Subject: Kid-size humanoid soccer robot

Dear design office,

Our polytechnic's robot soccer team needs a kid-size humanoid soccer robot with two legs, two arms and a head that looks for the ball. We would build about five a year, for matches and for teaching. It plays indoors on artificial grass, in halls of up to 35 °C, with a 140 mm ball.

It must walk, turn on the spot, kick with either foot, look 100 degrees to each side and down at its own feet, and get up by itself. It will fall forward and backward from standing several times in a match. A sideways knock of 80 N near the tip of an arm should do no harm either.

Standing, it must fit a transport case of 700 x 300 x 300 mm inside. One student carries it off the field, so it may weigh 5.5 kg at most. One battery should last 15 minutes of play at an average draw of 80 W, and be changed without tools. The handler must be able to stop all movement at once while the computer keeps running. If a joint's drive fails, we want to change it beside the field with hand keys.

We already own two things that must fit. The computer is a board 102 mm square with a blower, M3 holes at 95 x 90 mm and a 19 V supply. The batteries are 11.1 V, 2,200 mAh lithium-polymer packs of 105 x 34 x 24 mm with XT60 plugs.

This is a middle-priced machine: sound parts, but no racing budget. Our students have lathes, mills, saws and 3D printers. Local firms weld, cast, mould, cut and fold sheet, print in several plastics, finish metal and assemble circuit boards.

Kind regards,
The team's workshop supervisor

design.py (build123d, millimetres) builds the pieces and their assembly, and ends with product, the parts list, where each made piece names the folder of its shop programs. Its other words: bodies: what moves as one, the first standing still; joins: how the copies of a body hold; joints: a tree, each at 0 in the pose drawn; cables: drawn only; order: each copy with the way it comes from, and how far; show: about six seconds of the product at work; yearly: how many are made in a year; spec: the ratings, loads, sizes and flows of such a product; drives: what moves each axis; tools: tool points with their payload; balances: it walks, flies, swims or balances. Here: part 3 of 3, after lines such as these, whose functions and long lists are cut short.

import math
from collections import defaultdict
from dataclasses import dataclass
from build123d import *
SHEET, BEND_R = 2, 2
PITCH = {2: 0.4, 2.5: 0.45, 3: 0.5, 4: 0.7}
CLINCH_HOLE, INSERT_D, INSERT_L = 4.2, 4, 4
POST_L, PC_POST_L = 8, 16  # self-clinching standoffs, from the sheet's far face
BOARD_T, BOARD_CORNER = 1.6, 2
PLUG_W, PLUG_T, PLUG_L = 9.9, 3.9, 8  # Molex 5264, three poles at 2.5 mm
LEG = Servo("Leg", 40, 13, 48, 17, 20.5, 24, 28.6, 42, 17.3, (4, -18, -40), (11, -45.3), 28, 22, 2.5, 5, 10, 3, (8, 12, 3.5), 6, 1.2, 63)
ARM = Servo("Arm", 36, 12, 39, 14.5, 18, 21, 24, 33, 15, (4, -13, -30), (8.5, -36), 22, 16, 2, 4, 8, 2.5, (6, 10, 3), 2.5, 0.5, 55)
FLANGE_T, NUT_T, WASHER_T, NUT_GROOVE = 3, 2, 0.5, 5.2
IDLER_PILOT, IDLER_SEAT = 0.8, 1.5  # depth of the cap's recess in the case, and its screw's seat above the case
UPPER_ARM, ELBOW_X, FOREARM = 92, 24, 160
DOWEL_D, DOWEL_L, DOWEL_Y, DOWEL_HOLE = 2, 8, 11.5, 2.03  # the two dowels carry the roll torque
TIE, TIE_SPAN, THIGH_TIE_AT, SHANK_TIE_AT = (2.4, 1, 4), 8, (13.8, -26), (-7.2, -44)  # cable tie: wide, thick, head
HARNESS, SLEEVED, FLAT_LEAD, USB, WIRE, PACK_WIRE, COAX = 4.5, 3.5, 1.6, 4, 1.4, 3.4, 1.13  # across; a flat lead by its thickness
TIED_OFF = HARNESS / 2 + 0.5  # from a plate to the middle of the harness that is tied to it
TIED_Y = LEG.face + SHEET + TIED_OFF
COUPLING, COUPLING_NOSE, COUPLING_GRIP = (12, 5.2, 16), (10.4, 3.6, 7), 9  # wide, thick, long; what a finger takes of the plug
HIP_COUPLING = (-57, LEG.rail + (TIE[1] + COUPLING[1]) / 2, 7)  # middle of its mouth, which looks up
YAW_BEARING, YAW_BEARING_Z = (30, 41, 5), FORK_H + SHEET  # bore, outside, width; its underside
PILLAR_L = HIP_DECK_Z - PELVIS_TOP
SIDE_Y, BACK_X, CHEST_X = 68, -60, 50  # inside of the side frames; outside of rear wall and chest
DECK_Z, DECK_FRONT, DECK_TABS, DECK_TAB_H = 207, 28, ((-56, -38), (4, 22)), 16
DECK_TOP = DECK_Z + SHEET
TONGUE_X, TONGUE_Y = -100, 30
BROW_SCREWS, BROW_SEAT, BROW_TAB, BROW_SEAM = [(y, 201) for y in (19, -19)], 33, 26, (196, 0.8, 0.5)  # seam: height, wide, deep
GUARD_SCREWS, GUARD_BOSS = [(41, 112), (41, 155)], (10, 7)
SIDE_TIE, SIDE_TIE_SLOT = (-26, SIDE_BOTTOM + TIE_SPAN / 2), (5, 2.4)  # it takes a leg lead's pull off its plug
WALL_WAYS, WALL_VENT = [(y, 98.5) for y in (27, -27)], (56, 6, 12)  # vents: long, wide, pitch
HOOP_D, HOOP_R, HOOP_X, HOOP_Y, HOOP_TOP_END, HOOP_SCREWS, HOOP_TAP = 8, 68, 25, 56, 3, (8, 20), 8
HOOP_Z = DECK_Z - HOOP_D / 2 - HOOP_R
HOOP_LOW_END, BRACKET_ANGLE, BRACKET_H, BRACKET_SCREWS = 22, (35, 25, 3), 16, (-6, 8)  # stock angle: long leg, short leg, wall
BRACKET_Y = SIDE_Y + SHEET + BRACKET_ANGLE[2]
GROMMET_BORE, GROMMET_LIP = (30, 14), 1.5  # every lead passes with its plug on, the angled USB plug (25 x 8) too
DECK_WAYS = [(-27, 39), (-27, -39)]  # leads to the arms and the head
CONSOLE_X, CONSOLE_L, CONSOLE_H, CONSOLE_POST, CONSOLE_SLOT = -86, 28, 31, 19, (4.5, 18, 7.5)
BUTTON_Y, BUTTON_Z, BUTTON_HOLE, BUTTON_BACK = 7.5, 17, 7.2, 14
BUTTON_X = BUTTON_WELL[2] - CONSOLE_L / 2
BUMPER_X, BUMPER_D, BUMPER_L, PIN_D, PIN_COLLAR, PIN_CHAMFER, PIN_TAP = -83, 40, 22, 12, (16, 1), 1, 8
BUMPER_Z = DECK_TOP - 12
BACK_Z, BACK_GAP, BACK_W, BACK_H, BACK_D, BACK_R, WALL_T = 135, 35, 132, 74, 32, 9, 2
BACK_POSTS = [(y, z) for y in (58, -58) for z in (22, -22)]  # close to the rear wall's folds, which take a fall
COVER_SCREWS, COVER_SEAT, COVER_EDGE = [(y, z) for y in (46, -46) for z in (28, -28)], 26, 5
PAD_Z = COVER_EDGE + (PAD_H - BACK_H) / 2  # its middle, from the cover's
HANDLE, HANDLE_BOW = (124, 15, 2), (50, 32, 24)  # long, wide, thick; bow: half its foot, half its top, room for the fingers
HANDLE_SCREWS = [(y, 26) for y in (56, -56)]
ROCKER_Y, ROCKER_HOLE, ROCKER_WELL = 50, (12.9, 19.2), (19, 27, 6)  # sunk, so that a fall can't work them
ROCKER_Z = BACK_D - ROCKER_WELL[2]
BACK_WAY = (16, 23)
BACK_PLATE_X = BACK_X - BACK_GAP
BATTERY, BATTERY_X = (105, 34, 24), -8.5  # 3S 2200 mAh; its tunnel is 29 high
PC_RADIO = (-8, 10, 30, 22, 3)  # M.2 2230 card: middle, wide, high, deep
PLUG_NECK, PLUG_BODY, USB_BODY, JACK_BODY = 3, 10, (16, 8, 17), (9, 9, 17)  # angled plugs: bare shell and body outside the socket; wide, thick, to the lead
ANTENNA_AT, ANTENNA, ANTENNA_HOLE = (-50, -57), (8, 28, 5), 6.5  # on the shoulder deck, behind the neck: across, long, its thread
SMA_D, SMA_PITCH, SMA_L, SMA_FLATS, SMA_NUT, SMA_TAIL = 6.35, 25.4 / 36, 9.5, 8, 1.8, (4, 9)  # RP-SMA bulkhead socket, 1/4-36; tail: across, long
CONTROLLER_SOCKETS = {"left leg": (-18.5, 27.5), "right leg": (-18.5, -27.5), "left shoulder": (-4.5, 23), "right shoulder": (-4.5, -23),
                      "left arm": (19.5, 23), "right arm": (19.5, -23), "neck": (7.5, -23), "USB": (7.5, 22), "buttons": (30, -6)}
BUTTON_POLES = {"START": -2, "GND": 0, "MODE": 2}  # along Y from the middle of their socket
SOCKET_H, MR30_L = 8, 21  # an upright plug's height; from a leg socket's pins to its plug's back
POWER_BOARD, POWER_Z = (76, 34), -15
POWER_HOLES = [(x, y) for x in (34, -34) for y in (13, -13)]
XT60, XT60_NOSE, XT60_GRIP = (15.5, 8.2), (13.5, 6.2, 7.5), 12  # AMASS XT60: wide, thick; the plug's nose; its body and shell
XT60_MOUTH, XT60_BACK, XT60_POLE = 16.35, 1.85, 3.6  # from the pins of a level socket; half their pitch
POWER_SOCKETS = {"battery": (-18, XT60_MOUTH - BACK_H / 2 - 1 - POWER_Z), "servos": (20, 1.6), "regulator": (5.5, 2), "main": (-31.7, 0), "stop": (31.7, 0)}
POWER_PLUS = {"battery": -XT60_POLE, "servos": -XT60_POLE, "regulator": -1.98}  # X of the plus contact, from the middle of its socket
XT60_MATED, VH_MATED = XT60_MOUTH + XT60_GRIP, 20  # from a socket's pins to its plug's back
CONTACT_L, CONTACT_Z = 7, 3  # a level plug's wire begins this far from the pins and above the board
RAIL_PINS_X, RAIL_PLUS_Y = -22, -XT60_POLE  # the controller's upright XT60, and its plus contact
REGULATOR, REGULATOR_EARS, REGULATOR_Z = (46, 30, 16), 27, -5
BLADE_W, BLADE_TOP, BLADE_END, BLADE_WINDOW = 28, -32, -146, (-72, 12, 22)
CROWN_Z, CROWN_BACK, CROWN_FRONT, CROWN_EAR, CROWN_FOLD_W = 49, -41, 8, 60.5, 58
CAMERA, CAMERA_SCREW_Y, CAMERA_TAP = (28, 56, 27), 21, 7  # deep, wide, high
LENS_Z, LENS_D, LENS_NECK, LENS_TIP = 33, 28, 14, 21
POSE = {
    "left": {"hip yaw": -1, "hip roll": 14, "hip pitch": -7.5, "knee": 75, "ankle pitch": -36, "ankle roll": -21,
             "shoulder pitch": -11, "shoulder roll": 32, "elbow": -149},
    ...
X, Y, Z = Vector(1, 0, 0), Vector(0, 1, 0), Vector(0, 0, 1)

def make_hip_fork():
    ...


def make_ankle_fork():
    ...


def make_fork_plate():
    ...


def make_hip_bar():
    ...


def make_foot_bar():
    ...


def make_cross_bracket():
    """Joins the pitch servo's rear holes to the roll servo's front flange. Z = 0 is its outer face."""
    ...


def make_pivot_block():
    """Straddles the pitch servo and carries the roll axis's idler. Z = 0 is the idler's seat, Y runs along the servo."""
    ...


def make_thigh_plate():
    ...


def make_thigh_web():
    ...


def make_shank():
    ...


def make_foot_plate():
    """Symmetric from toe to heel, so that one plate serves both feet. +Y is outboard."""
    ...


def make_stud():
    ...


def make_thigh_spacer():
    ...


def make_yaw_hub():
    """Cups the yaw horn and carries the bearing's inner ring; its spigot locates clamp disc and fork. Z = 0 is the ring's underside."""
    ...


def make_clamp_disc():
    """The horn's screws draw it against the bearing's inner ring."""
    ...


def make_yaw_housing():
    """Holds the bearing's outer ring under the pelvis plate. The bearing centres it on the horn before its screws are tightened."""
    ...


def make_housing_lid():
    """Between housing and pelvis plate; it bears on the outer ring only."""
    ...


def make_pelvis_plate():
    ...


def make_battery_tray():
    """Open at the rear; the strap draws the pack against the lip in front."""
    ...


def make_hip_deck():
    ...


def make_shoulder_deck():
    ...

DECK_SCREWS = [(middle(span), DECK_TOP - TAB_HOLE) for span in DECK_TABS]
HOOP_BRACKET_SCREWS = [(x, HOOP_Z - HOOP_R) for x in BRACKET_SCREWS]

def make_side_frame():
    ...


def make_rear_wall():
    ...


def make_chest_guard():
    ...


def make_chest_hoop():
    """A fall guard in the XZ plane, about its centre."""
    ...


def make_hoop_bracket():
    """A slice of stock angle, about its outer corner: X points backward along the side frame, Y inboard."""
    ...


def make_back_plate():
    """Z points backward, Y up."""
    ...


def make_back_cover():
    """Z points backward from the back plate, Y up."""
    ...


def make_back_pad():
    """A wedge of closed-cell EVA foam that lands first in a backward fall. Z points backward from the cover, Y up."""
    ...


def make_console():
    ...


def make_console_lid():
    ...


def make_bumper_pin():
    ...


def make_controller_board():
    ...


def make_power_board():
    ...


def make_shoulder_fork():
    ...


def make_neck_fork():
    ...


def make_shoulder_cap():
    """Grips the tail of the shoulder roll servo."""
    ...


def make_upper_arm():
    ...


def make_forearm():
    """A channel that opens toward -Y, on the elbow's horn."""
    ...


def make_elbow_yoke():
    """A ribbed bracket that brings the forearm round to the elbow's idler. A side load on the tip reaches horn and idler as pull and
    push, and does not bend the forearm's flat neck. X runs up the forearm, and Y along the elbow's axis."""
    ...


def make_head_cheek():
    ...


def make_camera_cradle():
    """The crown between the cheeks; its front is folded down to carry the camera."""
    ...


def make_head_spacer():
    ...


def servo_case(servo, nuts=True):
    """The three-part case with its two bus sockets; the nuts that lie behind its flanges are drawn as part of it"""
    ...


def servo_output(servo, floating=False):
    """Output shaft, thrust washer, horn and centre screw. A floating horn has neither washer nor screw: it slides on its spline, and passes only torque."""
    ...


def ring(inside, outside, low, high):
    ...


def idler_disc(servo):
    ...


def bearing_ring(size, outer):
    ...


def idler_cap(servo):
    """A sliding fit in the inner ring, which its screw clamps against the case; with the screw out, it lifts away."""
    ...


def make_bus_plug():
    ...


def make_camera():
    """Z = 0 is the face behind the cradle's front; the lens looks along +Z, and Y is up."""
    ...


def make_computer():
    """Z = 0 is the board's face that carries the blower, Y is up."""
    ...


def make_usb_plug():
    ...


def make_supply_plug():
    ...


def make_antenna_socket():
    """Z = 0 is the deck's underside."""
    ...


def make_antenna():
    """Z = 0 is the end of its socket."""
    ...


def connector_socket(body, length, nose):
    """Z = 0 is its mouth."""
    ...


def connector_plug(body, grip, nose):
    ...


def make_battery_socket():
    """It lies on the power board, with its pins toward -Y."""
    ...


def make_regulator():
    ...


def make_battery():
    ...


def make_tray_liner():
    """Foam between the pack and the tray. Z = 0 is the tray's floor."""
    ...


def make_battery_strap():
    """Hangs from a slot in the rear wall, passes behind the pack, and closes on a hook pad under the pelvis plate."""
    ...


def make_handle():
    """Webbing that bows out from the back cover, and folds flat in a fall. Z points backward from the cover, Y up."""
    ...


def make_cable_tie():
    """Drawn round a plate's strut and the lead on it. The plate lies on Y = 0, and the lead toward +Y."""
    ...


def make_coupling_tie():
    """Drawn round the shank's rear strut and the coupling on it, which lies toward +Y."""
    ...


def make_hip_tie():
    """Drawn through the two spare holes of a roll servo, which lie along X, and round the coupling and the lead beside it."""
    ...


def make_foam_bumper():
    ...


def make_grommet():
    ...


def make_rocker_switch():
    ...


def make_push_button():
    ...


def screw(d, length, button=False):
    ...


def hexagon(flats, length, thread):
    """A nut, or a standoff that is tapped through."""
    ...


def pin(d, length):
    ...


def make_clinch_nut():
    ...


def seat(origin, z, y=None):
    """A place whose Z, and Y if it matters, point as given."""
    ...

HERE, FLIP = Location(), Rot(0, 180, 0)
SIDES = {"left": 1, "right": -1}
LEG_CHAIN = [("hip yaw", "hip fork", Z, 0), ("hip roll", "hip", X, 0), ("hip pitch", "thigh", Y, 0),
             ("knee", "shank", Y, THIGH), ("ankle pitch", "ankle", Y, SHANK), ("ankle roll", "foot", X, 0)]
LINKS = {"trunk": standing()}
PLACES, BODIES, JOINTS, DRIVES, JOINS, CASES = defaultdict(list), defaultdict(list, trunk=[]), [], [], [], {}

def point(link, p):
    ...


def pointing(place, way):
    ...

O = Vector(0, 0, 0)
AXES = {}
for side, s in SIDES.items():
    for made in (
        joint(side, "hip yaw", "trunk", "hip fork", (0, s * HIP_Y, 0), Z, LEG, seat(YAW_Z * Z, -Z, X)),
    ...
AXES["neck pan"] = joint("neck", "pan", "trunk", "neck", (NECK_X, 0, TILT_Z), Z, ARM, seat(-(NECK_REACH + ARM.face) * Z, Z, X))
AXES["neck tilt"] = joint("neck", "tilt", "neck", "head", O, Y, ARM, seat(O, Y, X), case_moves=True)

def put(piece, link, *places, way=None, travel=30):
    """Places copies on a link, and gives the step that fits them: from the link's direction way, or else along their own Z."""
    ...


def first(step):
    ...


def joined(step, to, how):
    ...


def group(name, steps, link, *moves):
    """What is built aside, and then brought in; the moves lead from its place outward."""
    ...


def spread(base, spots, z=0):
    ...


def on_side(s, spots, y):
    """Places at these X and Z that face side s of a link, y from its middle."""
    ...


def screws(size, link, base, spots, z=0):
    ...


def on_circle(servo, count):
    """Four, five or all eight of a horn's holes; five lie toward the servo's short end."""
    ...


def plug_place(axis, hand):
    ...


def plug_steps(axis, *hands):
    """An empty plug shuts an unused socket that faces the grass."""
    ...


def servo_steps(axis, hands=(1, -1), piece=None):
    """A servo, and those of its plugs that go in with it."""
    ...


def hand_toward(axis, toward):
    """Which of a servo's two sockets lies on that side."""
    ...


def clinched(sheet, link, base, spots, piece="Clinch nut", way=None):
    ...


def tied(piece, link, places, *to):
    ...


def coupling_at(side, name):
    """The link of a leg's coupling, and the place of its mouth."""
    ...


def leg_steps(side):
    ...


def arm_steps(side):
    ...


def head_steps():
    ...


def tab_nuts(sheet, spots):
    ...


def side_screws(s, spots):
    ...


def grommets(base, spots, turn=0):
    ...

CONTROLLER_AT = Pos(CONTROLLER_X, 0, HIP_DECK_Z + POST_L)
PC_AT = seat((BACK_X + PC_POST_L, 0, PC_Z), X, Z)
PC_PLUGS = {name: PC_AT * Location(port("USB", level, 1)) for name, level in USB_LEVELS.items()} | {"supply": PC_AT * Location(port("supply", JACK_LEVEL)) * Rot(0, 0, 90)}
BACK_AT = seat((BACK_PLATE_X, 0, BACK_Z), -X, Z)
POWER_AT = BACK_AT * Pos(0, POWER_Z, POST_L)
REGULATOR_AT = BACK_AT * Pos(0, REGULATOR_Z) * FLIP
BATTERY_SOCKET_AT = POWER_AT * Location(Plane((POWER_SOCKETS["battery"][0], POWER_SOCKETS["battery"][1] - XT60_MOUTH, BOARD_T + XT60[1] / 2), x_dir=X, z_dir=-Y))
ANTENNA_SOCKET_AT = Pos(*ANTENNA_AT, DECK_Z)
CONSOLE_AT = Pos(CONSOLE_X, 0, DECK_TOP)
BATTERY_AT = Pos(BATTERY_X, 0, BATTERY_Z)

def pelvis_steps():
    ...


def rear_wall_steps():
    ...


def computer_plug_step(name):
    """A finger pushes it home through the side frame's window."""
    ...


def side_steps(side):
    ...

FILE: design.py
def trunk_lead_steps():
    """Each leg's trunk lead is pushed in through its grommet, plugged into the controller and the yaw servo, and tied to the side frame."""
    steps = []
    for k, (side, s) in enumerate(SIDES.items(), 1):
        place = seat((SIDE_TIE[0], s * (SIDE_Y + SHEET), SIDE_TIE[1]), X, -s * Y)
        steps += [*plug_steps(AXES[f"{side} hip yaw"], s), tied("Cable tie", "trunk", [place], {"put": [f"Side frame-{k}"]})]
    return steps


def deck_steps():
    deck, pan = put("Shoulder deck", "trunk", Pos(0, 0, DECK_Z)), AXES["neck pan"]
    posts = [(0, CONSOLE_POST), (0, -CONSOLE_POST)]
    steps = [
        deck, *tab_nuts(deck, DECK_SCREWS), grommets(Pos(0, 0, DECK_Z), DECK_WAYS, 90),
        clinched(deck, "trunk", seat((DECK_FRONT - SHEET, 0, 0), -X, Z), BROW_SCREWS),
        put("Antenna socket", "trunk", ANTENNA_SOCKET_AT, way=-Z, travel=15), put("Antenna nut", "trunk", ANTENNA_SOCKET_AT * Pos(0, 0, SHEET), travel=12),
        put("Antenna", "trunk", ANTENNA_SOCKET_AT * Pos(0, 0, SMA_L), travel=10),
        *group("neck pan servo", servo_steps(pan), "trunk", -30 * Z),
        screws("Button screw M2.5x8", "trunk", pan.case, ARM.side_holes(0, 2), ARM.flange + SHEET),
    ]
    for s in (1, -1):
        at = seat((BUMPER_X, s * TONGUE_Y, BUMPER_Z), s * Y)
        peg = put("Bumper pin", "trunk", at)
        steps += [peg, screws("Button screw M4x8", "trunk", at * FLIP, [(0, 0)], SHEET),
                  joined(put("Foam bumper", "trunk", at * Pos(0, 0, PIN_COLLAR[1])), peg, "glue")]
    console = put("Console", "trunk", CONSOLE_AT)
    panel = spread(CONSOLE_AT * seat((BUTTON_X, 0, BUTTON_Z), -X, Z), [(BUTTON_Y, 0), (-BUTTON_Y, 0)])
    buttons = put("Push button", "trunk", *panel, way=X)
    ends = (CONSOLE_AT * FLIP, CONSOLE_AT * Pos(0, 0, CONSOLE_H))
    built = [console, *[clinched(console, "trunk", end, posts, "Insert") for end in ends], buttons, put("Button nut", "trunk", *panel, travel=15)]
    return [
        *steps, *group("console", built, "trunk", 30 * Z), put("Console lid", "trunk", ends[1]),
        *[screws("Button screw M3x6", "trunk", end, posts, SHEET) for end in ends],
    ]


def chest_steps():
    guard = put("Chest guard", "trunk", HERE)
    inserts = [joined(put("Insert", "trunk", *on_side(s, GUARD_SCREWS, SIDE_Y), travel=10), guard, "press") for s in (1, -1)]
    steps = [*group("chest", [guard, *inserts], "trunk", 40 * X), *[side_screws(s, GUARD_SCREWS) for s in (1, -1)],
             screws("Button screw M3x10", "trunk", seat((BROW_SEAT, 0, 0), X, Z), BROW_SCREWS)]
    for side, s in SIDES.items():
        low = HOOP_Z - HOOP_R
        hoop = [
            put("Chest hoop", "trunk", Pos(HOOP_X, s * HOOP_Y, HOOP_Z)),
            put("Hoop bracket", "trunk", seat((HOOP_LOW_END, s * BRACKET_Y, low), s * Z, -s * Y), way=-X),
            screws("Button screw M4x10", "trunk", seat((HOOP_LOW_END - BRACKET_ANGLE[2], s * HOOP_Y, low), -X), [(0, 0)]),
        ]
        steps += [*group(f"{side} hoop", hoop, "trunk", 75 * X),
                  put("Button screw M3x8", "trunk", *on_side(s, HOOP_BRACKET_SCREWS, BRACKET_Y), travel=12),
                  screws("Button screw M3x8", "trunk", HERE, [(x, s * HOOP_Y) for x in HOOP_SCREWS], DECK_TOP)]
    return steps


def back_steps():
    plate, cover = put("Back plate", "trunk", BACK_AT), put("Back cover", "trunk", BACK_AT * Pos(0, 0, SHEET))
    ears = [(REGULATOR_EARS, 0), (-REGULATOR_EARS, 0)]
    built = [
        plate, clinched(plate, "trunk", BACK_AT * FLIP, COVER_SCREWS), clinched(plate, "trunk", BACK_AT * Pos(0, POWER_Z), POWER_HOLES, "Board post", X),
        clinched(plate, "trunk", BACK_AT * Pos(0, REGULATOR_Z, SHEET), ears), grommets(BACK_AT, [BACK_WAY]), put("Regulator", "trunk", REGULATOR_AT),
        screws("Button screw M3x6", "trunk", REGULATOR_AT, ears, SHEET),
    ]
    rockers = put("Rocker switch", "trunk", *[BACK_AT * Location((x, 0, SHEET + ROCKER_Z), 90) for x in (ROCKER_Y, -ROCKER_Y)])
    pad = put("Back pad", "trunk", BACK_AT * Pos(0, PAD_Z, SHEET + BACK_D))
    roof = BACK_AT * Pos(0, 0, SHEET + BACK_D)
    power = put("Power board", "trunk", POWER_AT)
    inlet = joined(put("Battery socket", "trunk", BATTERY_SOCKET_AT, way=-X), power, "solder")
    return [
        *group("back plate", built, "trunk", -40 * X),
        screws("Button screw M3x6", "trunk", BACK_AT, BACK_POSTS, SHEET),
        *group("power board", [power, inlet], "trunk", -30 * X), screws("Button screw M3x6", "trunk", POWER_AT, POWER_HOLES, BOARD_T),
        # the rockers are plugged in while the cover is held a hand's width off; their loops then fold in round the tabs
        *group("back cover", [cover, joined(rockers, cover, "snap"), joined(pad, cover, "glue"),
                              clinched(cover, "trunk", roof, HANDLE_SCREWS, "Insert")], "trunk", -50 * X),
        screws("Button screw M3x30", "trunk", BACK_AT, COVER_SCREWS, SHEET + COVER_SEAT),
        put("Handle", "trunk", roof * Pos(0, HANDLE_SCREWS[0][1], 0)),
        screws("Button screw M3x6", "trunk", roof, HANDLE_SCREWS, HANDLE[2]),
    ]


def battery_steps():
    """With the strap pulled off its pad, the pack is taken by its rear end and slides straight out."""
    battery, strap = put("Battery", "trunk", BATTERY_AT, way=-X, travel=115), put("Battery strap", "trunk", HERE)
    JOINS.extend([first(strap), other, "tie"] for other in ("Rear wall-1", "Pelvis plate-1", first(battery)))
    plug = joined(put("Battery plug", "trunk", BATTERY_SOCKET_AT, travel=15), {"put": ["Battery socket-1"]}, "press")
    return [battery, {"put": strap["put"], "in_place": "tied"}, plug]


# The leads of controller and radio are plugged in through the open chest, after the rear wall and before the chest guard;
# those to the arms and the head hang out of their grommets until these go on.
ORDER = [
    *pelvis_steps(), *side_steps("left"), *side_steps("right"),
    *group("shoulder deck", deck_steps(), "trunk", 50 * Z), *[side_screws(s, DECK_SCREWS) for s in (1, -1)],
    *rear_wall_steps(), *trunk_lead_steps(), computer_plug_step("controller"), computer_plug_step("supply"), *back_steps(), *chest_steps(),
    *leg_steps("left"), *leg_steps("right"), *arm_steps("left"), *arm_steps("right"), *head_steps(), computer_plug_step("camera"), *battery_steps(),
]


# ================================================================ leads
def via(link, at, way):
    return [link, point(link, at), pointing(LINKS[link], Vector(way).normalized())]


def out_of(link, place):
    """The end of a lead that leaves a plug along its Z."""
    return via(link, place.position, pointing(place, Z))


def into(link, place):
    return via(link, place.position, pointing(place, -Z))


def bus_plug(name, toward):
    """The back of the plug on that side of a servo."""
    axis = AXES[name]
    return axis.case_link, plug_place(axis, hand_toward(axis, toward)) * Pos(0, 0, PLUG_L)


def socket(name):
    """The back of the plug in one of the controller's upright sockets."""
    return "trunk", CONTROLLER_AT * Pos(*CONTROLLER_SOCKETS[name], BOARD_T + SOCKET_H)


def lead(d, start, *through, end, finish="black rubber"):
    return {"d": d, "finish": finish, "through": [out_of(*start), *through, into(*end)]}


def limb_leads(side):
    s = SIDES[side]

    def plug(name, toward):
        return bus_plug(f"{side} {name}", toward)

    def on(link, *stops):
        """Places and headings on a link, as for the left side."""
        return [via(link if link == "trunk" else f"{side} {link}", (x, s * y, z), (u, s * v, w)) for (x, y, z), (u, v, w) in stops]

    def tail(d, link, at, way, *through, end):
        """From a splice to a plug."""
        return {"d": d, "finish": "black rubber", "through": [*on(link, (at, way)), *through, into(*end)]}

    def to_splice(start, *through):
        return {"d": HARNESS, "finish": "black rubber", "through": [out_of(*start), *through]}

    def coupled(name):
        """The backs of a coupling's plug and socket."""
        link, mouth = coupling_at(side, name)
        return (link, mouth * Pos(0, 0, COUPLING_GRIP)), (link, mouth * Pos(0, 0, -COUPLING[2]) * FLIP)

    (hip_plug, hip_socket), (shank_plug, shank_socket), (x, y) = coupled("hip"), coupled("shank"), CONTROLLER_SOCKETS[f"{side} leg"]
    contact = "trunk", CONTROLLER_AT * seat((x, y + s * CONTACT_L, BOARD_T + CONTACT_Z), s * Y)
    at_yaw, at_hip, at_knee, at_ankle = (-83, 80, 68), (-45, 21.5, -26), (11.5, 30, -41), (-48, -20.5, 15)  # the splices
    trunk_lead = on("trunk", ((-14.5, 60.5, 96.5), (-1, 1, -0.3)), ((SIDE_TIE[0], SIDE_Y - TIED_OFF, SIDE_TIE[1]), -X), ((-45, 53.5, 97), (-0.5, -1, 0.1)),
                    ((-59, 34, 96.5), (-1, -0.5, -0.2)), ((-78, 31.5, 93), (-1, 0.3, -0.1)),
                    ((-93, 47.5, 90.5), (-0.4, 1, -0.2)), (at_yaw, (1, 0.2, -1)))  # this bow is the slack for the hip's yaw
    hip_loom = [
        *on("hip", ((-41, HIP_COUPLING[1], LEG.rows[0]), (0.2, 0.5, 1)),
            ((-33, 42.5, 13.5), (0.4, 1, -0.4)), ((-6.5, 51, 0), (1, -0.5, -0.1))),  # the arch leans out, clear of fork and yaw housing at full roll
        *on("thigh", ((THIGH_TIE_AT[0], TIED_Y, THIGH_TIE_AT[1]), -Z), (at_knee, (-0.2, -0.2, -1)),
            ((10.5, 19, -55), (0.3, -1, -0.7)), ((22, 7, -74), (0.3, 0.1, -1)), ((23, 12.5, -97.5), (0.1, 0, -1)),
            ((25, -3, -116), (-0.1, -1, -0.2)), ((20, -26, -112), (-0.6, -1, 0.3)), ((2, -35, -106), (-1, 0, 0))),
        *on("shank", ((-10.5, -33, -20), (0.1, 0.2, -1))),
    ]
    ankle_loom = [*on("shank", ((5.5, -33.5, -81), (1, -0.3, -0.3)), ((22, -36, -96.5), (0.2, 0.1, -1)), ((7.5, -35, -121), (-1, 0.1, -0.4))),
                  *on("ankle", ((-31, -26.5, 2.5), (-1, 0.4, 0.7)), (at_ankle, (-1, 0.4, 0.8)))]
    to_shoulder = [*on("trunk", ((7.5, 32, 125.5), (-1, 0.4, 0.3)), ((-17.5, 44, 151.5), (-0.2, 0.2, 1)), ((-24, 47, 201), Z), ((-24, 47, 212), (-0.2, 0.2, 1)),
                       ((-40, 64, 227), (-0.9, 1, 0.3)), ((-50, 94, 224), (0.3, 1, -0.1)), ((-24, 116, 212), (1, 0.5, -0.4))),
                   *on("upper arm", ((2, 27, 14), (1, 0.2, -0.9)), ((14, 24, -14), (-0.4, -0.8, -1)))]
    to_elbow = on("upper arm", ((7.5, -20.5, -30), (-0.1, -0.3, -1)), ((1, -23.5, -53), (-0.2, 0.1, -1)), ((-0.5, -15, -60.5), (-0.1, 1, 0.1)), ((1.5, 8, -69), (0.2, 0, -1)))
    to_knee = on("thigh", ((0, 31, -56), (-1, 0, -0.9)), ((-22, 28, -72), (-0.4, -0.4, -1)), ((-24, 15, -82), (0.1, -1, -0.2)))
    to_ankle_pitch = on("ankle", ((-35, -22, 27), (1, 0, 0.3)), ((-27, -12, 29), Y), ((-27, -3, 29), Y), ((-22, 2, 29), X))
    return [
        lead(HARNESS, contact, out_of(*past_plug(contact, MR30_L)), *trunk_lead, end=hip_plug),
        tail(SLEEVED, "trunk", at_yaw, (1, 0.1, -0.9), *on("trunk", ((-37, 71.5, 56), (1, -0.7, 0.7))), end=plug("hip yaw", s * Y)),
        to_splice(hip_socket, *on("hip", (at_hip, (1, 0, -0.4)))),
        tail(FLAT_LEAD, "hip", at_hip, (-1, -1, -0.7), end=plug("hip roll", s * Y)),
        tail(FLAT_LEAD, "hip", at_hip, (1, 0.3, -0.4), *on("hip", ((-35, 22, -29), (1, -0.3, -0.1)), ((-24.5, 13.5, -29), (0.7, -1, 0))), end=plug("hip pitch", -X)),
        tail(HARNESS, "hip", at_hip, (0.1, -0.1, 1), *hip_loom, end=shank_socket),
        tail(SLEEVED, "thigh", at_knee, (-0.4, 0.3, -1), *to_knee, end=plug("knee", -X)),
        to_splice(shank_plug, *ankle_loom),
        tail(FLAT_LEAD, "ankle", at_ankle, (0.8, 0.2, 1), end=plug("ankle roll", -s * Y)),
        tail(FLAT_LEAD, "ankle", at_ankle, (0.3, 0, 1), *to_ankle_pitch, end=plug("ankle pitch", -X)),
        lead(FLAT_LEAD, socket(f"{side} shoulder"), *on("trunk", ((22, 40, 122), (1, 1, 0.6)), ((32.5, 61, 140.5), (-0.3, 0.3, 1))), end=plug("shoulder pitch", X)),
        lead(SLEEVED, socket(f"{side} arm"), *to_shoulder, end=plug("shoulder roll", s * Y)),
        lead(FLAT_LEAD, plug("shoulder roll", -s * Y), *to_elbow, end=plug("elbow", Z)),
    ]


def in_trunk(*stops, shift=O):
    return [via("trunk", Vector(at) + shift, way) for at, way in stops]

def computer_plug(name, shift=0):
    """Where the lead leaves an angled plug."""
    return "trunk", PC_PLUGS[name] * seat((shift, -(JACK_BODY if name == "supply" else USB_BODY)[2], PLUG_NECK + PLUG_BODY / 2), -Y)


def power_socket(name, way, shift):
    """A contact of a plug on the power board, shift from the plug's middle; the plug is drawn out along way."""
    return "trunk", POWER_AT * seat(Vector(*POWER_SOCKETS[name], BOARD_T + CONTACT_Z) + CONTACT_L * way + shift, way)


def past_plug(contact, length):
    """Where a wire leaves a plug that reaches so far from its socket's pins."""
    return contact[0], contact[1] * Pos(0, 0, length - CONTACT_L)


def head_leads():
    camera = seat((CROWN_FRONT - SHEET - CAMERA[0], 0, LENS_Z), -X)
    to_pan = in_trunk(((-2, -24, 150), (-0.3, 0, 1)), ((-15.5, -28, 191.5), (-0.1, 0.1, 1)), ((-17.5, -21, 198.5), (-0.1, 1, -0.2)))
    to_tilt = in_trunk(((-25, 30, 207), (-0.3, 0.8, 1)), ((-37, 33, 226), (-1, -0.2, 0.5)), ((-65, 30, 246), (-0.4, -0.1, 1)), ((-53, 23, 269), (1, -0.4, 0.2)))
    to_computer = in_trunk(((-72, 0, 258), -Z), ((-52, -16, 234), (1, -1, -0.5)), ((-28, -37, 208), (0.2, 0, -1)), ((-23, -28, 165), (0, 0.6, -1)),
                           ((-25, 32, 135), (-0.1, 1, 0)))
    to_controller = in_trunk(((-24, 47.5, 126.5), (0.8, -1, -0.5)), ((2, 21, 122), (1, -0.3, -0.4)))
    radio = "trunk", PC_AT * seat((PC_RADIO[0] - PC_RADIO[2] / 3, PC_RADIO[1], BOARD_T + PC_RADIO[4] + COAX / 2), Y)
    to_radio = in_trunk(((-43, -57, 190), (1, 0, -0.3)), ((-35, -45, 187), (0, 1, -0.1)), ((-35, -24, 179), (-0.1, 1, -1)))
    return [
        lead(FLAT_LEAD, socket("neck"), *to_pan, end=bus_plug("neck pan", -Y)),
        lead(SLEEVED, bus_plug("neck pan", Y), *to_tilt, via("head", (-27, 15, -29), (0.4, -0.2, 1)), end=bus_plug("neck tilt", -Z)),
        lead(USB, ("head", camera), via("head", (-54, 0, 30), (-1, 0, -0.3)), via("head", (-75, 0, -6), -Z), *to_computer, end=computer_plug("camera")),
        lead(USB, computer_plug("controller"), *to_controller, end=socket("USB")),
        lead(COAX, ("trunk", ANTENNA_SOCKET_AT * FLIP * Pos(0, 0, SMA_TAIL[1])), *to_radio, end=radio),
    ]


def button_leads():
    """Each button closes its input to ground; a link carries ground on to the second button."""
    tabs_y = (-BUTTON_Y - 2, 2 - BUTTON_Y, BUTTON_Y - 2, BUTTON_Y + 2)
    start, ground, linked, mode = (("trunk", CONSOLE_AT * seat((BUTTON_X + BUTTON_BACK, y, BUTTON_Z), X)) for y in tabs_y)
    way = [((-62, 0, 224), (1, 0, -0.3)), ((-38, -20, 219), (1, -0.8, -0.4)), ((-29, -28, 207), -Z), ((-10, -26, 165), (0.5, 0.2, -1)), ((32, -10, 128), (0.5, 0.2, -1))]
    wires = [lead(WIRE, tab, *in_trunk(*way, shift=BUTTON_POLES[pole] * Vector(0.2, 0.7, 0)), end=("trunk", socket("buttons")[1] * Pos(0, BUTTON_POLES[pole])))
             for pole, tab in (("START", start), ("GND", ground), ("MODE", mode))]
    return [*wires, lead(WIRE, ground, via("trunk", (CONSOLE_X + CONSOLE_L / 2 + 1, 0, DECK_TOP + BUTTON_Z), Y), end=linked)]


def switch_lead(name, hand, s, finish):
    """Its loop lies round the rocker's tabs, and lets the cover come off by 100 mm with the plug still in"""
    cover = BACK_AT * Pos(0, 0, SHEET)
    loop = [((54, -19, 8), (1, 0.2, -0.2)), ((61, 0, 6), Y), ((52, 20, 6), (-1, 0.2, 0)), ((33, 20, 9), (-1, -0.4, 0.2)), ((28, 9, 11), (0.1, -1, 0.1))]
    stops = [out_of("trunk", cover * seat((hand * x, y, z + s * WIRE * 0.6), (hand * u, v, w))) for (x, y, z), (u, v, w) in loop]
    tab = "trunk", cover * seat((hand * ROCKER_Y, 3.5 * s, ROCKER_Z - 15), -hand * X)
    return lead(WIRE, power_socket(name, hand * X, s * Y), *stops, end=tab, finish=finish)


def supply_leads():
    """Red is plus and black is ground, at both ends."""
    way_y, way_z, wall_z, leads = -BACK_WAY[0], BACK_Z + BACK_WAY[1], WALL_WAYS[0][1], []
    for finish, s in (("red rubber", 1), ("black rubber", -1)):
        pole = {name: s * x * X for name, x in POWER_PLUS.items()}
        pack = "trunk", BATTERY_AT * seat((-BATTERY[0] / 2, 13, BATTERY[2] / 2 + 2 * s), -X)
        pack_plug = "trunk", BATTERY_SOCKET_AT * Pos(pole["battery"] + XT60_GRIP * Z)
        feed, branch = (power_socket(name, Y, pole[name]) for name in ("servos", "regulator"))
        rail = "trunk", CONTROLLER_AT * Pos(RAIL_PINS_X, s * RAIL_PLUS_Y, BOARD_T + CONTACT_L)
        inlet, outlet = (("trunk", REGULATOR_AT * seat((2 * s - 8, way * REGULATOR[1] / 2, REGULATOR[2] / 2), way * Y)) for way in (1, -1))
        to_rail = [
            out_of(*past_plug(feed, XT60_MATED)),
            *in_trunk(((-99.5, -POWER_SOCKETS["servos"][0], way_z + 4), (1, 0, 0.4)), shift=XT60_POLE * s * Y),
            *in_trunk(((-70.5, -11, 143.5), (0.1, 0.9, -1)), ((-73, 14, 110), (0.6, 0.9, -1)), ((-58, 21, wall_z - 1.5), (1, 0, -0.4)),
                      ((-35.5, 23.5, 100.5), (1, 0.4, 0.9)), ((-24, 34.5, 123.5), (0.3, 0, 1)), shift=2.5 * s * Y),
            *in_trunk(((-16, 15, 141), (0.3, -1, -0.2)), shift=XT60_POLE * s * Z),
            into(*past_plug(rail, XT60_MATED)),
        ]
        to_regulator = [out_of(*past_plug(branch, VH_MATED)), *in_trunk(((-97, way_y + 9, way_z - 2), X), shift=2 * s * Y)]
        to_computer = in_trunk(((-76, -14, 99), (1, -0.4, -0.2)), ((-59, -18, wall_z), X), ((-42, -24, 97), (1, -0.5, 0.1)), ((-13, -50, 110), (0.3, -0.6, 1)), shift=s * Y)
        to_board = in_trunk(((-83, 17, 60), (-0.9, 0.4, -1)), ((-105, 25.5, 49), (-1, 0.1, 0.3)), ((-116, 22, 66.5), (0.2, -0.4, 1)), shift=XT60_POLE * s * Y)
        leads += [
            lead(PACK_WIRE, pack, *to_board, end=pack_plug, finish=finish),
            lead(PACK_WIRE, feed, *to_rail, end=rail, finish=finish),
            lead(WIRE, branch, *to_regulator, end=inlet, finish=finish),
            lead(WIRE, outlet, *to_computer, end=computer_plug("supply", s), finish=finish),
            switch_lead("main", -1, s, finish), switch_lead("stop", 1, s, finish),
        ]
    return leads


def posture(seconds, **sides):
    return {"move": {f"{side} {name}": angle - POSE[side][name] for side, angles in sides.items() for name, angle in angles.items()}, "seconds": seconds}


def leg(*angles):
    return dict(zip((name for name, *_ in LEG_CHAIN), angles))


def arm(pitch, roll, elbow):
    return {"shoulder pitch": pitch, "shoulder roll": roll, "elbow": elbow}


SHOW = [
    posture(0.6, neck={"pan": -60, "tilt": 25}),
    posture(0.8, neck={"pan": 65}),
    posture(0.5, neck=POSE["neck"], left=leg(0, 14, 5, 95, -40, -21)),
    posture(0.3, left=leg(3, 14, -45, 80, -40, -19) | arm(10, 28, -135), right=arm(-25, -20, -145)),
    posture(0.3, left=leg(6, 13, -68, 12, 15, -15) | arm(35, 25, -120), right=arm(-45, -28, -125)),
    posture(0.4, neck={"tilt": 30}, left=leg(0, 10, -36, 45, -20, -15)),
    posture(0.3, neck={"tilt": 10}, left=leg(-3, 8, -14, 4, -2, -13.5)),
    posture(0.6, left=arm(-35, 25, -110), right=leg(-15, 2, -62, 75, -25, -7) | arm(25, -25, -110)),
    posture(0.6, right=POSE["right"] | arm(-20, -25, -100)),
    posture(0.8, neck={"tilt": -15}, left=arm(-160, 30, -20), right=arm(-160, -30, -20)),
    posture(0.4, left=leg(0, 11, -32, 50, -28, -17) | arm(-80, 30, -90), right=arm(-80, -22, -90)),
    posture(0.5, **POSE),
]


def copies(name, piece):
    return [place * piece for place in PLACES[name]]


if __name__ == "__main__":
    assembly = Compound(children=[
        *copies("Pelvis plate", make_pelvis_plate()),  # Pelvis plate
        *copies("Battery tray", make_battery_tray()),  # Battery tray
        *copies("Hip deck", make_hip_deck()),  # Hip deck
        *copies("Shoulder deck", make_shoulder_deck()),  # Shoulder deck
        *copies("Side frame", make_side_frame()),  # Side frame
        *copies("Rear wall", make_rear_wall()),  # Rear wall
        *copies("Chest guard", make_chest_guard()),  # Chest guard
        *copies("Chest hoop", make_chest_hoop()),  # Chest hoop
        *copies("Hoop bracket", make_hoop_bracket()),  # Hoop bracket
        *copies("Back plate", make_back_plate()),  # Back plate
        *copies("Back cover", make_back_cover()),  # Back cover
        *copies("Back pad", make_back_pad()),  # Back pad
        *copies("Console", make_console()),  # Console
        *copies("Console lid", make_console_lid()),  # Console lid
        *copies("Bumper pin", make_bumper_pin()),  # Bumper pin
        *copies("Controller board", make_controller_board()),  # Controller board
        *copies("Power board", make_power_board()),  # Power board
        *copies("Yaw hub", make_yaw_hub()),  # Yaw hub
        *copies("Clamp disc", make_clamp_disc()),  # Clamp disc
        *copies("Yaw housing", make_yaw_housing()),  # Yaw housing
        *copies("Housing lid", make_housing_lid()),  # Housing lid
        *copies("Hip fork", make_hip_fork()),  # Hip fork
        *copies("Hip bar", make_hip_bar()),  # Hip bar
        *copies("Hip fork plate", make_fork_plate()),  # Hip fork plate
        *copies("Cross bracket", make_cross_bracket()),  # Cross bracket
        *copies("Pivot block", make_pivot_block()),  # Pivot block
        *copies("Thigh plate", make_thigh_plate()),  # Thigh plate
        *copies("Thigh web", make_thigh_web()),  # Thigh web
        *copies("Thigh spacer", make_thigh_spacer()),  # Thigh spacer
        *copies("Shank", make_shank()),  # Shank
        *copies("Ankle fork", make_ankle_fork()),  # Ankle fork
        *copies("Ankle fork plate", make_fork_plate()),  # Ankle fork plate
        *copies("Foot bar", make_foot_bar()),  # Foot bar
        *copies("Foot plate", make_foot_plate()),  # Foot plate
        *copies("Stud", make_stud()),  # Stud
        *copies("Shoulder fork", make_shoulder_fork()),  # Shoulder fork
        *copies("Shoulder cap", make_shoulder_cap()),  # Shoulder cap
        *copies("Upper arm", make_upper_arm()),  # Upper arm
        *copies("Forearm", make_forearm()),  # Forearm
        *copies("Elbow yoke", make_elbow_yoke()),  # Elbow yoke
        *copies("Neck fork", make_neck_fork()),  # Neck fork
        *copies("Head cheek", make_head_cheek()),  # Head cheek
        *copies("Camera cradle", make_camera_cradle()),  # Camera cradle
        *copies("Head spacer", make_head_spacer()),  # Head spacer
        *copies("Bus plug", make_bus_plug()),  # Bus plug
        *copies("Camera", make_camera()),  # Camera
        *copies("Computer", make_computer()),  # Computer
        *copies("USB plug", make_usb_plug()),  # USB plug
        *copies("Supply plug", make_supply_plug()),  # Supply plug
        *copies("Antenna socket", make_antenna_socket()),  # Antenna socket
        *copies("Antenna nut", hexagon(SMA_FLATS, SMA_NUT, SMA_D)),  # Antenna nut
        *copies("Antenna", make_antenna()),  # Antenna
        *copies("Battery socket", make_battery_socket()),  # Battery socket
        *copies("Battery plug", connector_plug(XT60, XT60_GRIP, XT60_NOSE)),  # Battery plug
        *copies("Coupling socket", connector_socket(COUPLING[:2], COUPLING[2], COUPLING_NOSE)),  # Coupling socket
        *copies("Coupling plug", connector_plug(COUPLING[:2], COUPLING_GRIP, COUPLING_NOSE)),  # Coupling plug
        *copies("Regulator", make_regulator()),  # Regulator
        *copies("Battery", make_battery()),  # Battery
        *copies("Tray liner", make_tray_liner()),  # Tray liner
        *copies("Cable tie", make_cable_tie()),  # Cable tie
        *copies("Coupling tie", make_coupling_tie()),  # Coupling tie
        *copies("Hip tie", make_hip_tie()),  # Hip tie
        *copies("Battery strap", make_battery_strap()),  # Battery strap
        *copies("Handle", make_handle()),  # Handle
        *copies("Foam bumper", make_foam_bumper()),  # Foam bumper
        *copies("Grommet", make_grommet()),  # Grommet
        *copies("Rocker switch", make_rocker_switch()),  # Rocker switch
        *copies("Push button", make_push_button()),  # Push button
        *copies("Button nut", hexagon(10, 1.8, 7)),  # Button nut
        *copies("Clinch nut", make_clinch_nut()),  # Clinch nut
        *copies("Leg servo case", servo_case(LEG)),  # Leg servo case
        *copies("Leg servo output", servo_output(LEG)),  # Leg servo output
        *copies("Yaw servo case", servo_case(LEG)),  # Yaw servo case
        *copies("Yaw servo output", servo_output(LEG, floating=True)),  # Yaw servo output
        *copies("Yaw bearing outer ring", bearing_ring(YAW_BEARING, outer=True)),  # Yaw bearing outer ring
        *copies("Yaw bearing inner ring", bearing_ring(YAW_BEARING, outer=False)),  # Yaw bearing inner ring
        *copies("Roll servo case", servo_case(LEG, nuts=False)),  # Roll servo case
        *copies("Roll servo output", servo_output(LEG)),  # Roll servo output
        *copies("Arm servo case", servo_case(ARM)),  # Arm servo case
        *copies("Arm servo output", servo_output(ARM)),  # Arm servo output
        *copies("Leg idler disc", idler_disc(LEG)),  # Leg idler disc
        *copies("Leg idler outer ring", bearing_ring(LEG.bearing, outer=True)),  # Leg idler outer ring
        *copies("Leg idler inner ring", bearing_ring(LEG.bearing, outer=False)),  # Leg idler inner ring
        *copies("Leg idler cap", idler_cap(LEG)),  # Leg idler cap
        *copies("Arm idler disc", idler_disc(ARM)),  # Arm idler disc
        *copies("Arm idler outer ring", bearing_ring(ARM.bearing, outer=True)),  # Arm idler outer ring
        *copies("Arm idler inner ring", bearing_ring(ARM.bearing, outer=False)),  # Arm idler inner ring
        *copies("Arm idler cap", idler_cap(ARM)),  # Arm idler cap
        *copies("Board post", ring(3, CLINCH_HOLE, 0, POST_L)),  # Board post
        *copies("Computer post", ring(3, CLINCH_HOLE, 0, PC_POST_L)),  # Computer post
        *copies("Hip pillar", hexagon(5.5, PILLAR_L, 3)),  # Hip pillar
        *copies("Insert", ring(3, INSERT_D, -INSERT_L, 0)),  # Insert
        *copies("Back standoff", hexagon(5.5, BACK_GAP, 3)),  # Back standoff
        *copies("Nut M2.5", hexagon(5, NUT_T, 2.5)),  # Nut M2.5
        *copies("Lock nut M3", hexagon(5.5, 4, 3)),  # Lock nut M3
        *copies("Tray stud", pin(3, 10)),  # Tray stud
        *copies("Dowel", pin(DOWEL_D, DOWEL_L)),  # Dowel
        *copies("Screw M2x4", screw(2, 4)),  # Screw M2x4
        *copies("Screw M2x5", screw(2, 5)),  # Screw M2x5
        *copies("Screw M2.5x5", screw(2.5, 5)),  # Screw M2.5x5
        *copies("Screw M2.5x6", screw(2.5, 6)),  # Screw M2.5x6
        *copies("Screw M2.5x10", screw(2.5, 10)),  # Screw M2.5x10
        *copies("Screw M2.5x12", screw(2.5, 12)),  # Screw M2.5x12
        *copies("Screw M2.5x14", screw(2.5, 14)),  # Screw M2.5x14
        *copies("Screw M2.5x16", screw(2.5, 16)),  # Screw M2.5x16
        *copies("Screw M2.5x30", screw(2.5, 30)),  # Screw M2.5x30
        *copies("Screw M3x6", screw(3, 6)),  # Screw M3x6
        *copies("Screw M3x14", screw(3, 14)),  # Screw M3x14
        *copies("Button screw M2.5x6", screw(2.5, 6, button=True)),  # Button screw M2.5x6
        *copies("Button screw M2.5x8", screw(2.5, 8, button=True)),  # Button screw M2.5x8
        *copies("Button screw M3x6", screw(3, 6, button=True)),  # Button screw M3x6
        *copies("Button screw M3x8", screw(3, 8, button=True)),  # Button screw M3x8
        *copies("Button screw M3x10", screw(3, 10, button=True)),  # Button screw M3x10
        *copies("Button screw M3x30", screw(3, 30, button=True)),  # Button screw M3x30
        *copies("Button screw M4x8", screw(4, 8, button=True)),  # Button screw M4x8
        *copies("Button screw M4x10", screw(4, 10, button=True)),  # Button screw M4x10
    ])


BRIGHT, BLACK, NYLON = "aluminium", "#171717 paint", "black plastic"
FOLDED, FLAT = "aluminium 5052-H32", "aluminium 6061-T6"


def made(material, finish, *names):
    return {name: {"folder": name.lower().replace(" ", "_"), "material": material, "finish": finish} for name in names}


def tapped(d, start, end):
    return {"male": False, "d": d, "pitch": PITCH[d], "from": list(start), "to": list(end)}


def sma_thread(male, start, end):
    return {"male": male, "d": SMA_D, "pitch": round(SMA_PITCH, 3), "from": [0, 0, start], "to": [0, 0, end]}


def horn_threads(servo, top):
    return [tapped(servo.thread, (x, y, top), (x, y, top - servo.face + servo.cover + WASHER_T)) for x, y in on_circle(servo, 8)]


def servo_pieces(name, servo, bought, grams, nuts=True):
    holes, inner = servo.side_holes(0, 1, 2) + servo.tail_holes() if nuts else [], servo.flange - FLANGE_T
    threads = [tapped(2.5, (x, y, way * inner), (x, y, way * (inner - NUT_T))) for x, y in holes for way in (1, -1)]
    threads.append(tapped(servo.centre, (0, 0, IDLER_PILOT - servo.cover), (0, 0, 6 - servo.cover)))
    return {f"{name} servo case": {"bought": bought, "finish": "#1b1b1b plastic", "grams": grams[0], "threads": threads},
            f"{name} servo output": {"bought": bought, "finish": BRIGHT, "grams": grams[1], "threads": horn_threads(servo, servo.face)}}


def idler_pieces(servo, kit, bearing):
    name = f"{servo.name} idler"
    race = {"bought": "ball bearing {} {}x{}x{}".format(bearing, *servo.bearing), "finish": "steel", "material": "bearing steel 100Cr6"}
    return {f"{name} disc": {"bought": f"idler disc of {kit}", "finish": BRIGHT, "material": FLAT, "threads": horn_threads(servo, servo.face - servo.cover)},
            f"{name} cap": {"bought": f"idler cap of {kit}", "finish": BRIGHT, "material": FLAT},
            f"{name} outer ring": race, f"{name} inner ring": race}


FALL = 370  # newtons: the whole robot stopped at 8 g on turf
BACK_FALL = 600  # 8 J, taken by 17 mm of the back pad's crush (0.23 MPa) and 10 mm of turf
ARM_FALL = 80  # sideways on a forearm's tip, when it lands first in an oblique fall
MX64 = "bus servo Dynamixel MX-64T 12 V 4.1 A, 6 N m, 200:1, 12-bit encoder"
MX28 = "bus servo Dynamixel MX-28T 12 V 1.4 A, 2.5 N m, 193:1, 12-bit encoder"

product = {
    "name": "EROS kid-size humanoid soccer robot",
    "yearly": 5,
    "pieces": {
        **made(FOLDED, BRIGHT, "Battery tray", "Hip fork", "Thigh web", "Shank"),
        **made(FOLDED, BLACK, "Hip deck", "Shoulder deck", "Rear wall", "Ankle fork", "Foot plate", "Shoulder fork", "Shoulder cap", "Upper arm",
               "Forearm", "Neck fork", "Camera cradle", "Chest hoop"),
        **made(FLAT, BRIGHT, "Pelvis plate", "Hoop bracket", "Console lid", "Bumper pin", "Yaw hub", "Clamp disc", "Yaw housing", "Housing lid",
               "Hip bar", "Hip fork plate", "Cross bracket", "Thigh plate", "Thigh spacer", "Head spacer"),
        **made(FLAT, BLACK, "Side frame", "Back plate", "Pivot block", "Ankle fork plate", "Foot bar", "Elbow yoke", "Head cheek"),
        **made("PA12", NYLON, "Chest guard", "Back cover", "Console"),
        **made("acetal (POM)", "black plastic", "Stud"),
        **made("foam", "#2c2c2a foam", "Back pad"),
        **made("FR4", "green plastic", "Controller board", "Power board"),
        # a roll servo is a leg servo without nuts in its case, and a yaw servo one whose horn floats
        **servo_pieces("Leg", LEG, MX64, (123, 7)), **servo_pieces("Roll", LEG, MX64, (123, 7), nuts=False),
        **servo_pieces("Yaw", LEG, MX64, (123, 7)), **servo_pieces("Arm", ARM, MX28, (71, 4)),
        **{f"Yaw bearing {name} ring": {"bought": "crossed roller bearing CRBT305A {}x{}x{}".format(*YAW_BEARING), "finish": "steel", "material": "bearing steel 100Cr6"}
           for name in ("outer", "inner")},
        **idler_pieces(LEG, "HN05-I101", "MR128ZZ"), **idler_pieces(ARM, "HN07-I101", "MR106ZZ"),
        "Bus plug": {"bought": "keyed plug Molex 5264, 3 poles", "finish": "#eee8d0 plastic", "material": "PA6", "grams": 0.4},
        "Camera": {"bought": "USB camera 1920 x 1080, 74 degrees, 5 V 1.5 W", "finish": "#303234 plastic", "grams": 40,
                   "threads": [tapped(2.5, (x, 0, 0), (x, 0, -CAMERA_TAP)) for x in (CAMERA_SCREW_Y, -CAMERA_SCREW_Y)]},
        "Computer": {"bought": "NUC computer board, dual core, 8 GB, with blower and Wi-Fi radio, 19 V 25 W", "finish": "#1f4a38 plastic", "grams": 240},
        "USB plug": {"bought": "angled plug, USB type A, of a moulded lead", "finish": NYLON, "grams": 4},
        "Supply plug": {"bought": "angled barrel plug 5.5 x 2.5, 5 A", "finish": NYLON, "grams": 3},
        "Antenna socket": {"bought": "RP-SMA bulkhead socket with 1.13 mm coax and an MHF4 plug", "finish": "brass", "material": "brass C360", "grams": 3,
                           "threads": [sma_thread(True, 0, SMA_L)]},
        "Antenna nut": {"bought": "SMA panel nut 1/4-36", "finish": "brass", "material": "brass C360", "threads": [sma_thread(False, 0, SMA_NUT)]},
        "Antenna": {"bought": "Wi-Fi stub antenna 2.4 and 5 GHz, RP-SMA", "finish": NYLON, "grams": 3, "threads": [sma_thread(False, -ANTENNA[2], 0)]},
        "Battery socket": {"bought": "board connector AMASS XT60PW-M, 30 A, 60 A peak", "finish": NYLON, "grams": 4},
        "Battery plug": {"bought": "keyed plug AMASS XT60H-F of the pack's lead, 30 A, 60 A peak", "finish": NYLON, "grams": 4},
        "Coupling socket": {"bought": "keyed in-line connector AMASS MR30-M, 3 poles, 15 A, 30 A peak", "finish": NYLON, "grams": 1.2},
        "Coupling plug": {"bought": "keyed plug AMASS MR30-FB, 3 poles, 15 A, 30 A peak", "finish": NYLON, "grams": 1.3},
        "Regulator": {"bought": "potted step-up regulator 12 V to 19 V 3 A", "finish": "#b8a850 paint", "grams": 45},
        "Battery": {"bought": "LiPo battery pack 3S 11.1 V 2200 mAh 30C with a 60 A protection board and its thermistor, and an XT60 lead",
                    "finish": "#26303c plastic", "grams": 190},
        "Tray liner": {"bought": "self-adhesive foam tape, 3 mm on the floor and 1 mm at the sides", "finish": "#2c2c2a foam", "material": "foam"},
        **{name: {"bought": "cable tie 2.4 x 100", "finish": NYLON, "material": "PA6", "grams": 0.2} for name in ("Cable tie", "Coupling tie", "Hip tie")},
        "Battery strap": {"bought": "hook-and-loop strap 16 x 80 with a sewn-over end and a self-adhesive hook pad", "finish": "black fabric", "material": "fabric", "grams": 2},
        "Handle": {"bought": "webbing handle 15 x 2, 148 long, with two M3 eyelets", "finish": "black fabric", "material": "fabric", "grams": 5},
        "Foam bumper": {"bought": "foam roller 40 x 22", "finish": "#2c2c2a foam", "material": "foam", "grams": 3},
        "Grommet": {"bought": "oval rubber grommet {} x {}".format(*GROMMET_BORE), "finish": "black rubber", "material": "rubber"},
        "Rocker switch": {"bought": "SWITCH rocker", "finish": "red plastic"},
        "Push button": {"bought": "panel push button M7, 12 V 0.5 A", "finish": "red plastic", "grams": 3,
                        "threads": [{"male": True, "d": 7, "pitch": 0.75, "from": [0, 0, -WALL_T], "to": [0, 0, 3]}]},
        "Button nut": {"bought": "panel nut M7x0.75", "finish": "zinc steel",
                       "threads": [{"male": False, "d": 7, "pitch": 0.75, "from": [0, 0, 0], "to": [0, 0, 1.8]}]},
        "Clinch nut": {"bought": "CLINCH M3"},
        "Board post": {"bought": f"STANDOFF M3x{POST_L}"},
        "Computer post": {"bought": f"STANDOFF M3x{PC_POST_L}"},
        "Insert": {"bought": f"INSERT M3x{INSERT_L}"},
        **{name: {"bought": f"hexagon standoff M3 x {length:g}, tapped", "finish": "brass", "material": "brass C360", "threads": [tapped(3, (0, 0, 0), (0, 0, length))]}
           for name, length in (("Back standoff", BACK_GAP), ("Hip pillar", PILLAR_L))},
        "Tray stud": {"bought": "STUD M3x10"},
        "Lock nut M3": {"bought": "ISO10511 M3"},
        "Dowel": {"bought": f"ISO2338 {DOWEL_D}x{DOWEL_L}"},
        "Nut M2.5": {"bought": "ISO4032 M2.5"},
        **{name: {"bought": "ISO4762 " + name.split()[-1], "finish": "zinc steel"} for name in PLACES if name.startswith("Screw")},
        **{name: {"bought": "ISO7380 " + name.split()[-1], "finish": "blackened steel"} for name in PLACES if name.startswith("Button screw")},
    },
    "bodies": dict(BODIES),
    "joins": JOINS,
    "joints": JOINTS,
    # On one bent leg the knee carries 2.7 N m and the hip roll 2 N m: above the steady rating while it walks, and under half of stall.
    # The servos report their temperature, and the robot stands with straight knees whenever it waits.
    "drives": DRIVES,
    # Supply rails. The pack's XT60 (30 A, 60 A peak) feeds two fuses side by side, so that a fault of the drives leaves the computer running.
    #   servos   11.1 V, 14 A        20 A fuse -> Q2 -> XT60 lead of 14 AWG, red and black -> controller board; Q2 conducts while both rockers are on
    #   computer 19 V, 1.3 A         4 A fuse -> Q1, worked by the main rocker -> VH plug (10 A) -> step-up regulator -> computer and its blower
    #   USB      5 V, 0.5 A each     computer -> camera, and computer -> controller board, where a TVS array at J9 guards D+, D- and VBUS
    #   logic    5 V and 3.3 V       regulators of the controller board, fed from the servo rail or from USB
    # Drives: each servo holds its motor, H-bridge and 12-bit encoder, and has no brake. Seven three-wire branches (ground, servo rail,
    # data) leave the controller. All twenty stalled draw 56 A at 11.1 V: inside the XT60's peak, the pack's 66 A and its 60 A cut-out, but
    # only for a moment. The controller reads every servo's current or load each 12 ms, and lowers their torque limits within 0.1 s
    # to hold a leg to 15 A and the rail to 20 A. If it fails to, the fuses open: the rail's passes 27 A at most for minutes.
    #   J2, J3  left, right leg       5 A, 24.6 A stalled   MR30 plugs (15 A, 30 A peak), 15 A fuse, sleeved harness of 16 AWG in three looms:
    #           trunk lead (yaw) > coupling at the hip > hip loom (roll, pitch, knee) > coupling on the shank > ankle loom (pitch, roll)
    #           Each servo has one 21 AWG tail, spliced in on the bench, so that no servo's plug passes another's current:
    #           it takes only that servo's 4.1 A, for the seconds until its overload cut-out opens, as the servo's maker intends.
    #   J4, J5  left, right shoulder  0.7 A, 1.4 A stalled  3 A plug, 2 A resettable fuse   shoulder pitch
    #   J6, J7  left, right arm       1 A, 2.8 A stalled    3 A plug, 2 A resettable fuse   shoulder roll > elbow
    #   J8      neck                  0.8 A, 2.8 A stalled  3 A plug, 2 A resettable fuse   pan > tilt
    # Inputs: the inertial sensor and the servo rail's voltage divider lie on the controller board; the start and mode buttons reach J10 by three wires.
    # Network: the radio's coax runs to the antenna on the shoulder deck; a LAN lead goes in through the right side frame's window.
    "cables": [*limb_leads("left"), *limb_leads("right"), *head_leads(), *button_leads(), *supply_leads()],
    "order": ORDER,
    "tools": [{"on": f"Forearm-{k}", "at": point(f"{side} forearm", (0, s * ARM.face, -FOREARM)), "payload_kg": 0}  # the tips only push on the grass
              for k, (side, s) in enumerate(SIDES.items(), 1)],
    "balances": True,
    "show": SHOW,
    "spec": {
        "grams": 4300,
        "volts": 11.1, "watts": 80, "run_hours": 0.25,
        "loads": [
            *[{"joint": f"left {name}", "newton_metres": LEG.stall} for name in ("hip roll", "hip pitch", "knee", "ankle pitch", "ankle roll")],
            *[{"joint": f"left {name}", "newton_metres": ARM.stall} for name in ("shoulder pitch", "shoulder roll", "elbow")],
            {"joint": "left hip yaw", "newton_metres": LEG.stall},
            {"on": "Chest hoop-1", "newtons": FALL, "way": pointing(LINKS["trunk"], -X), "at": point("trunk", (HOOP_X + HOOP_R, HOOP_Y, HOOP_Z))},
            {"on": "Back cover-1", "newtons": BACK_FALL, "way": pointing(LINKS["trunk"], X),  # through the back pad
             "at": point("trunk", (BACK_PLATE_X - SHEET - BACK_D, 0, BACK_Z + PAD_Z))},
            {"on": "Forearm-1", "newtons": ARM_FALL, "way": pointing(LINKS["left forearm"], -Y), "at": point("left forearm", (0, ARM.face + SHEET, BLADE_END))},
        ],
    },
}
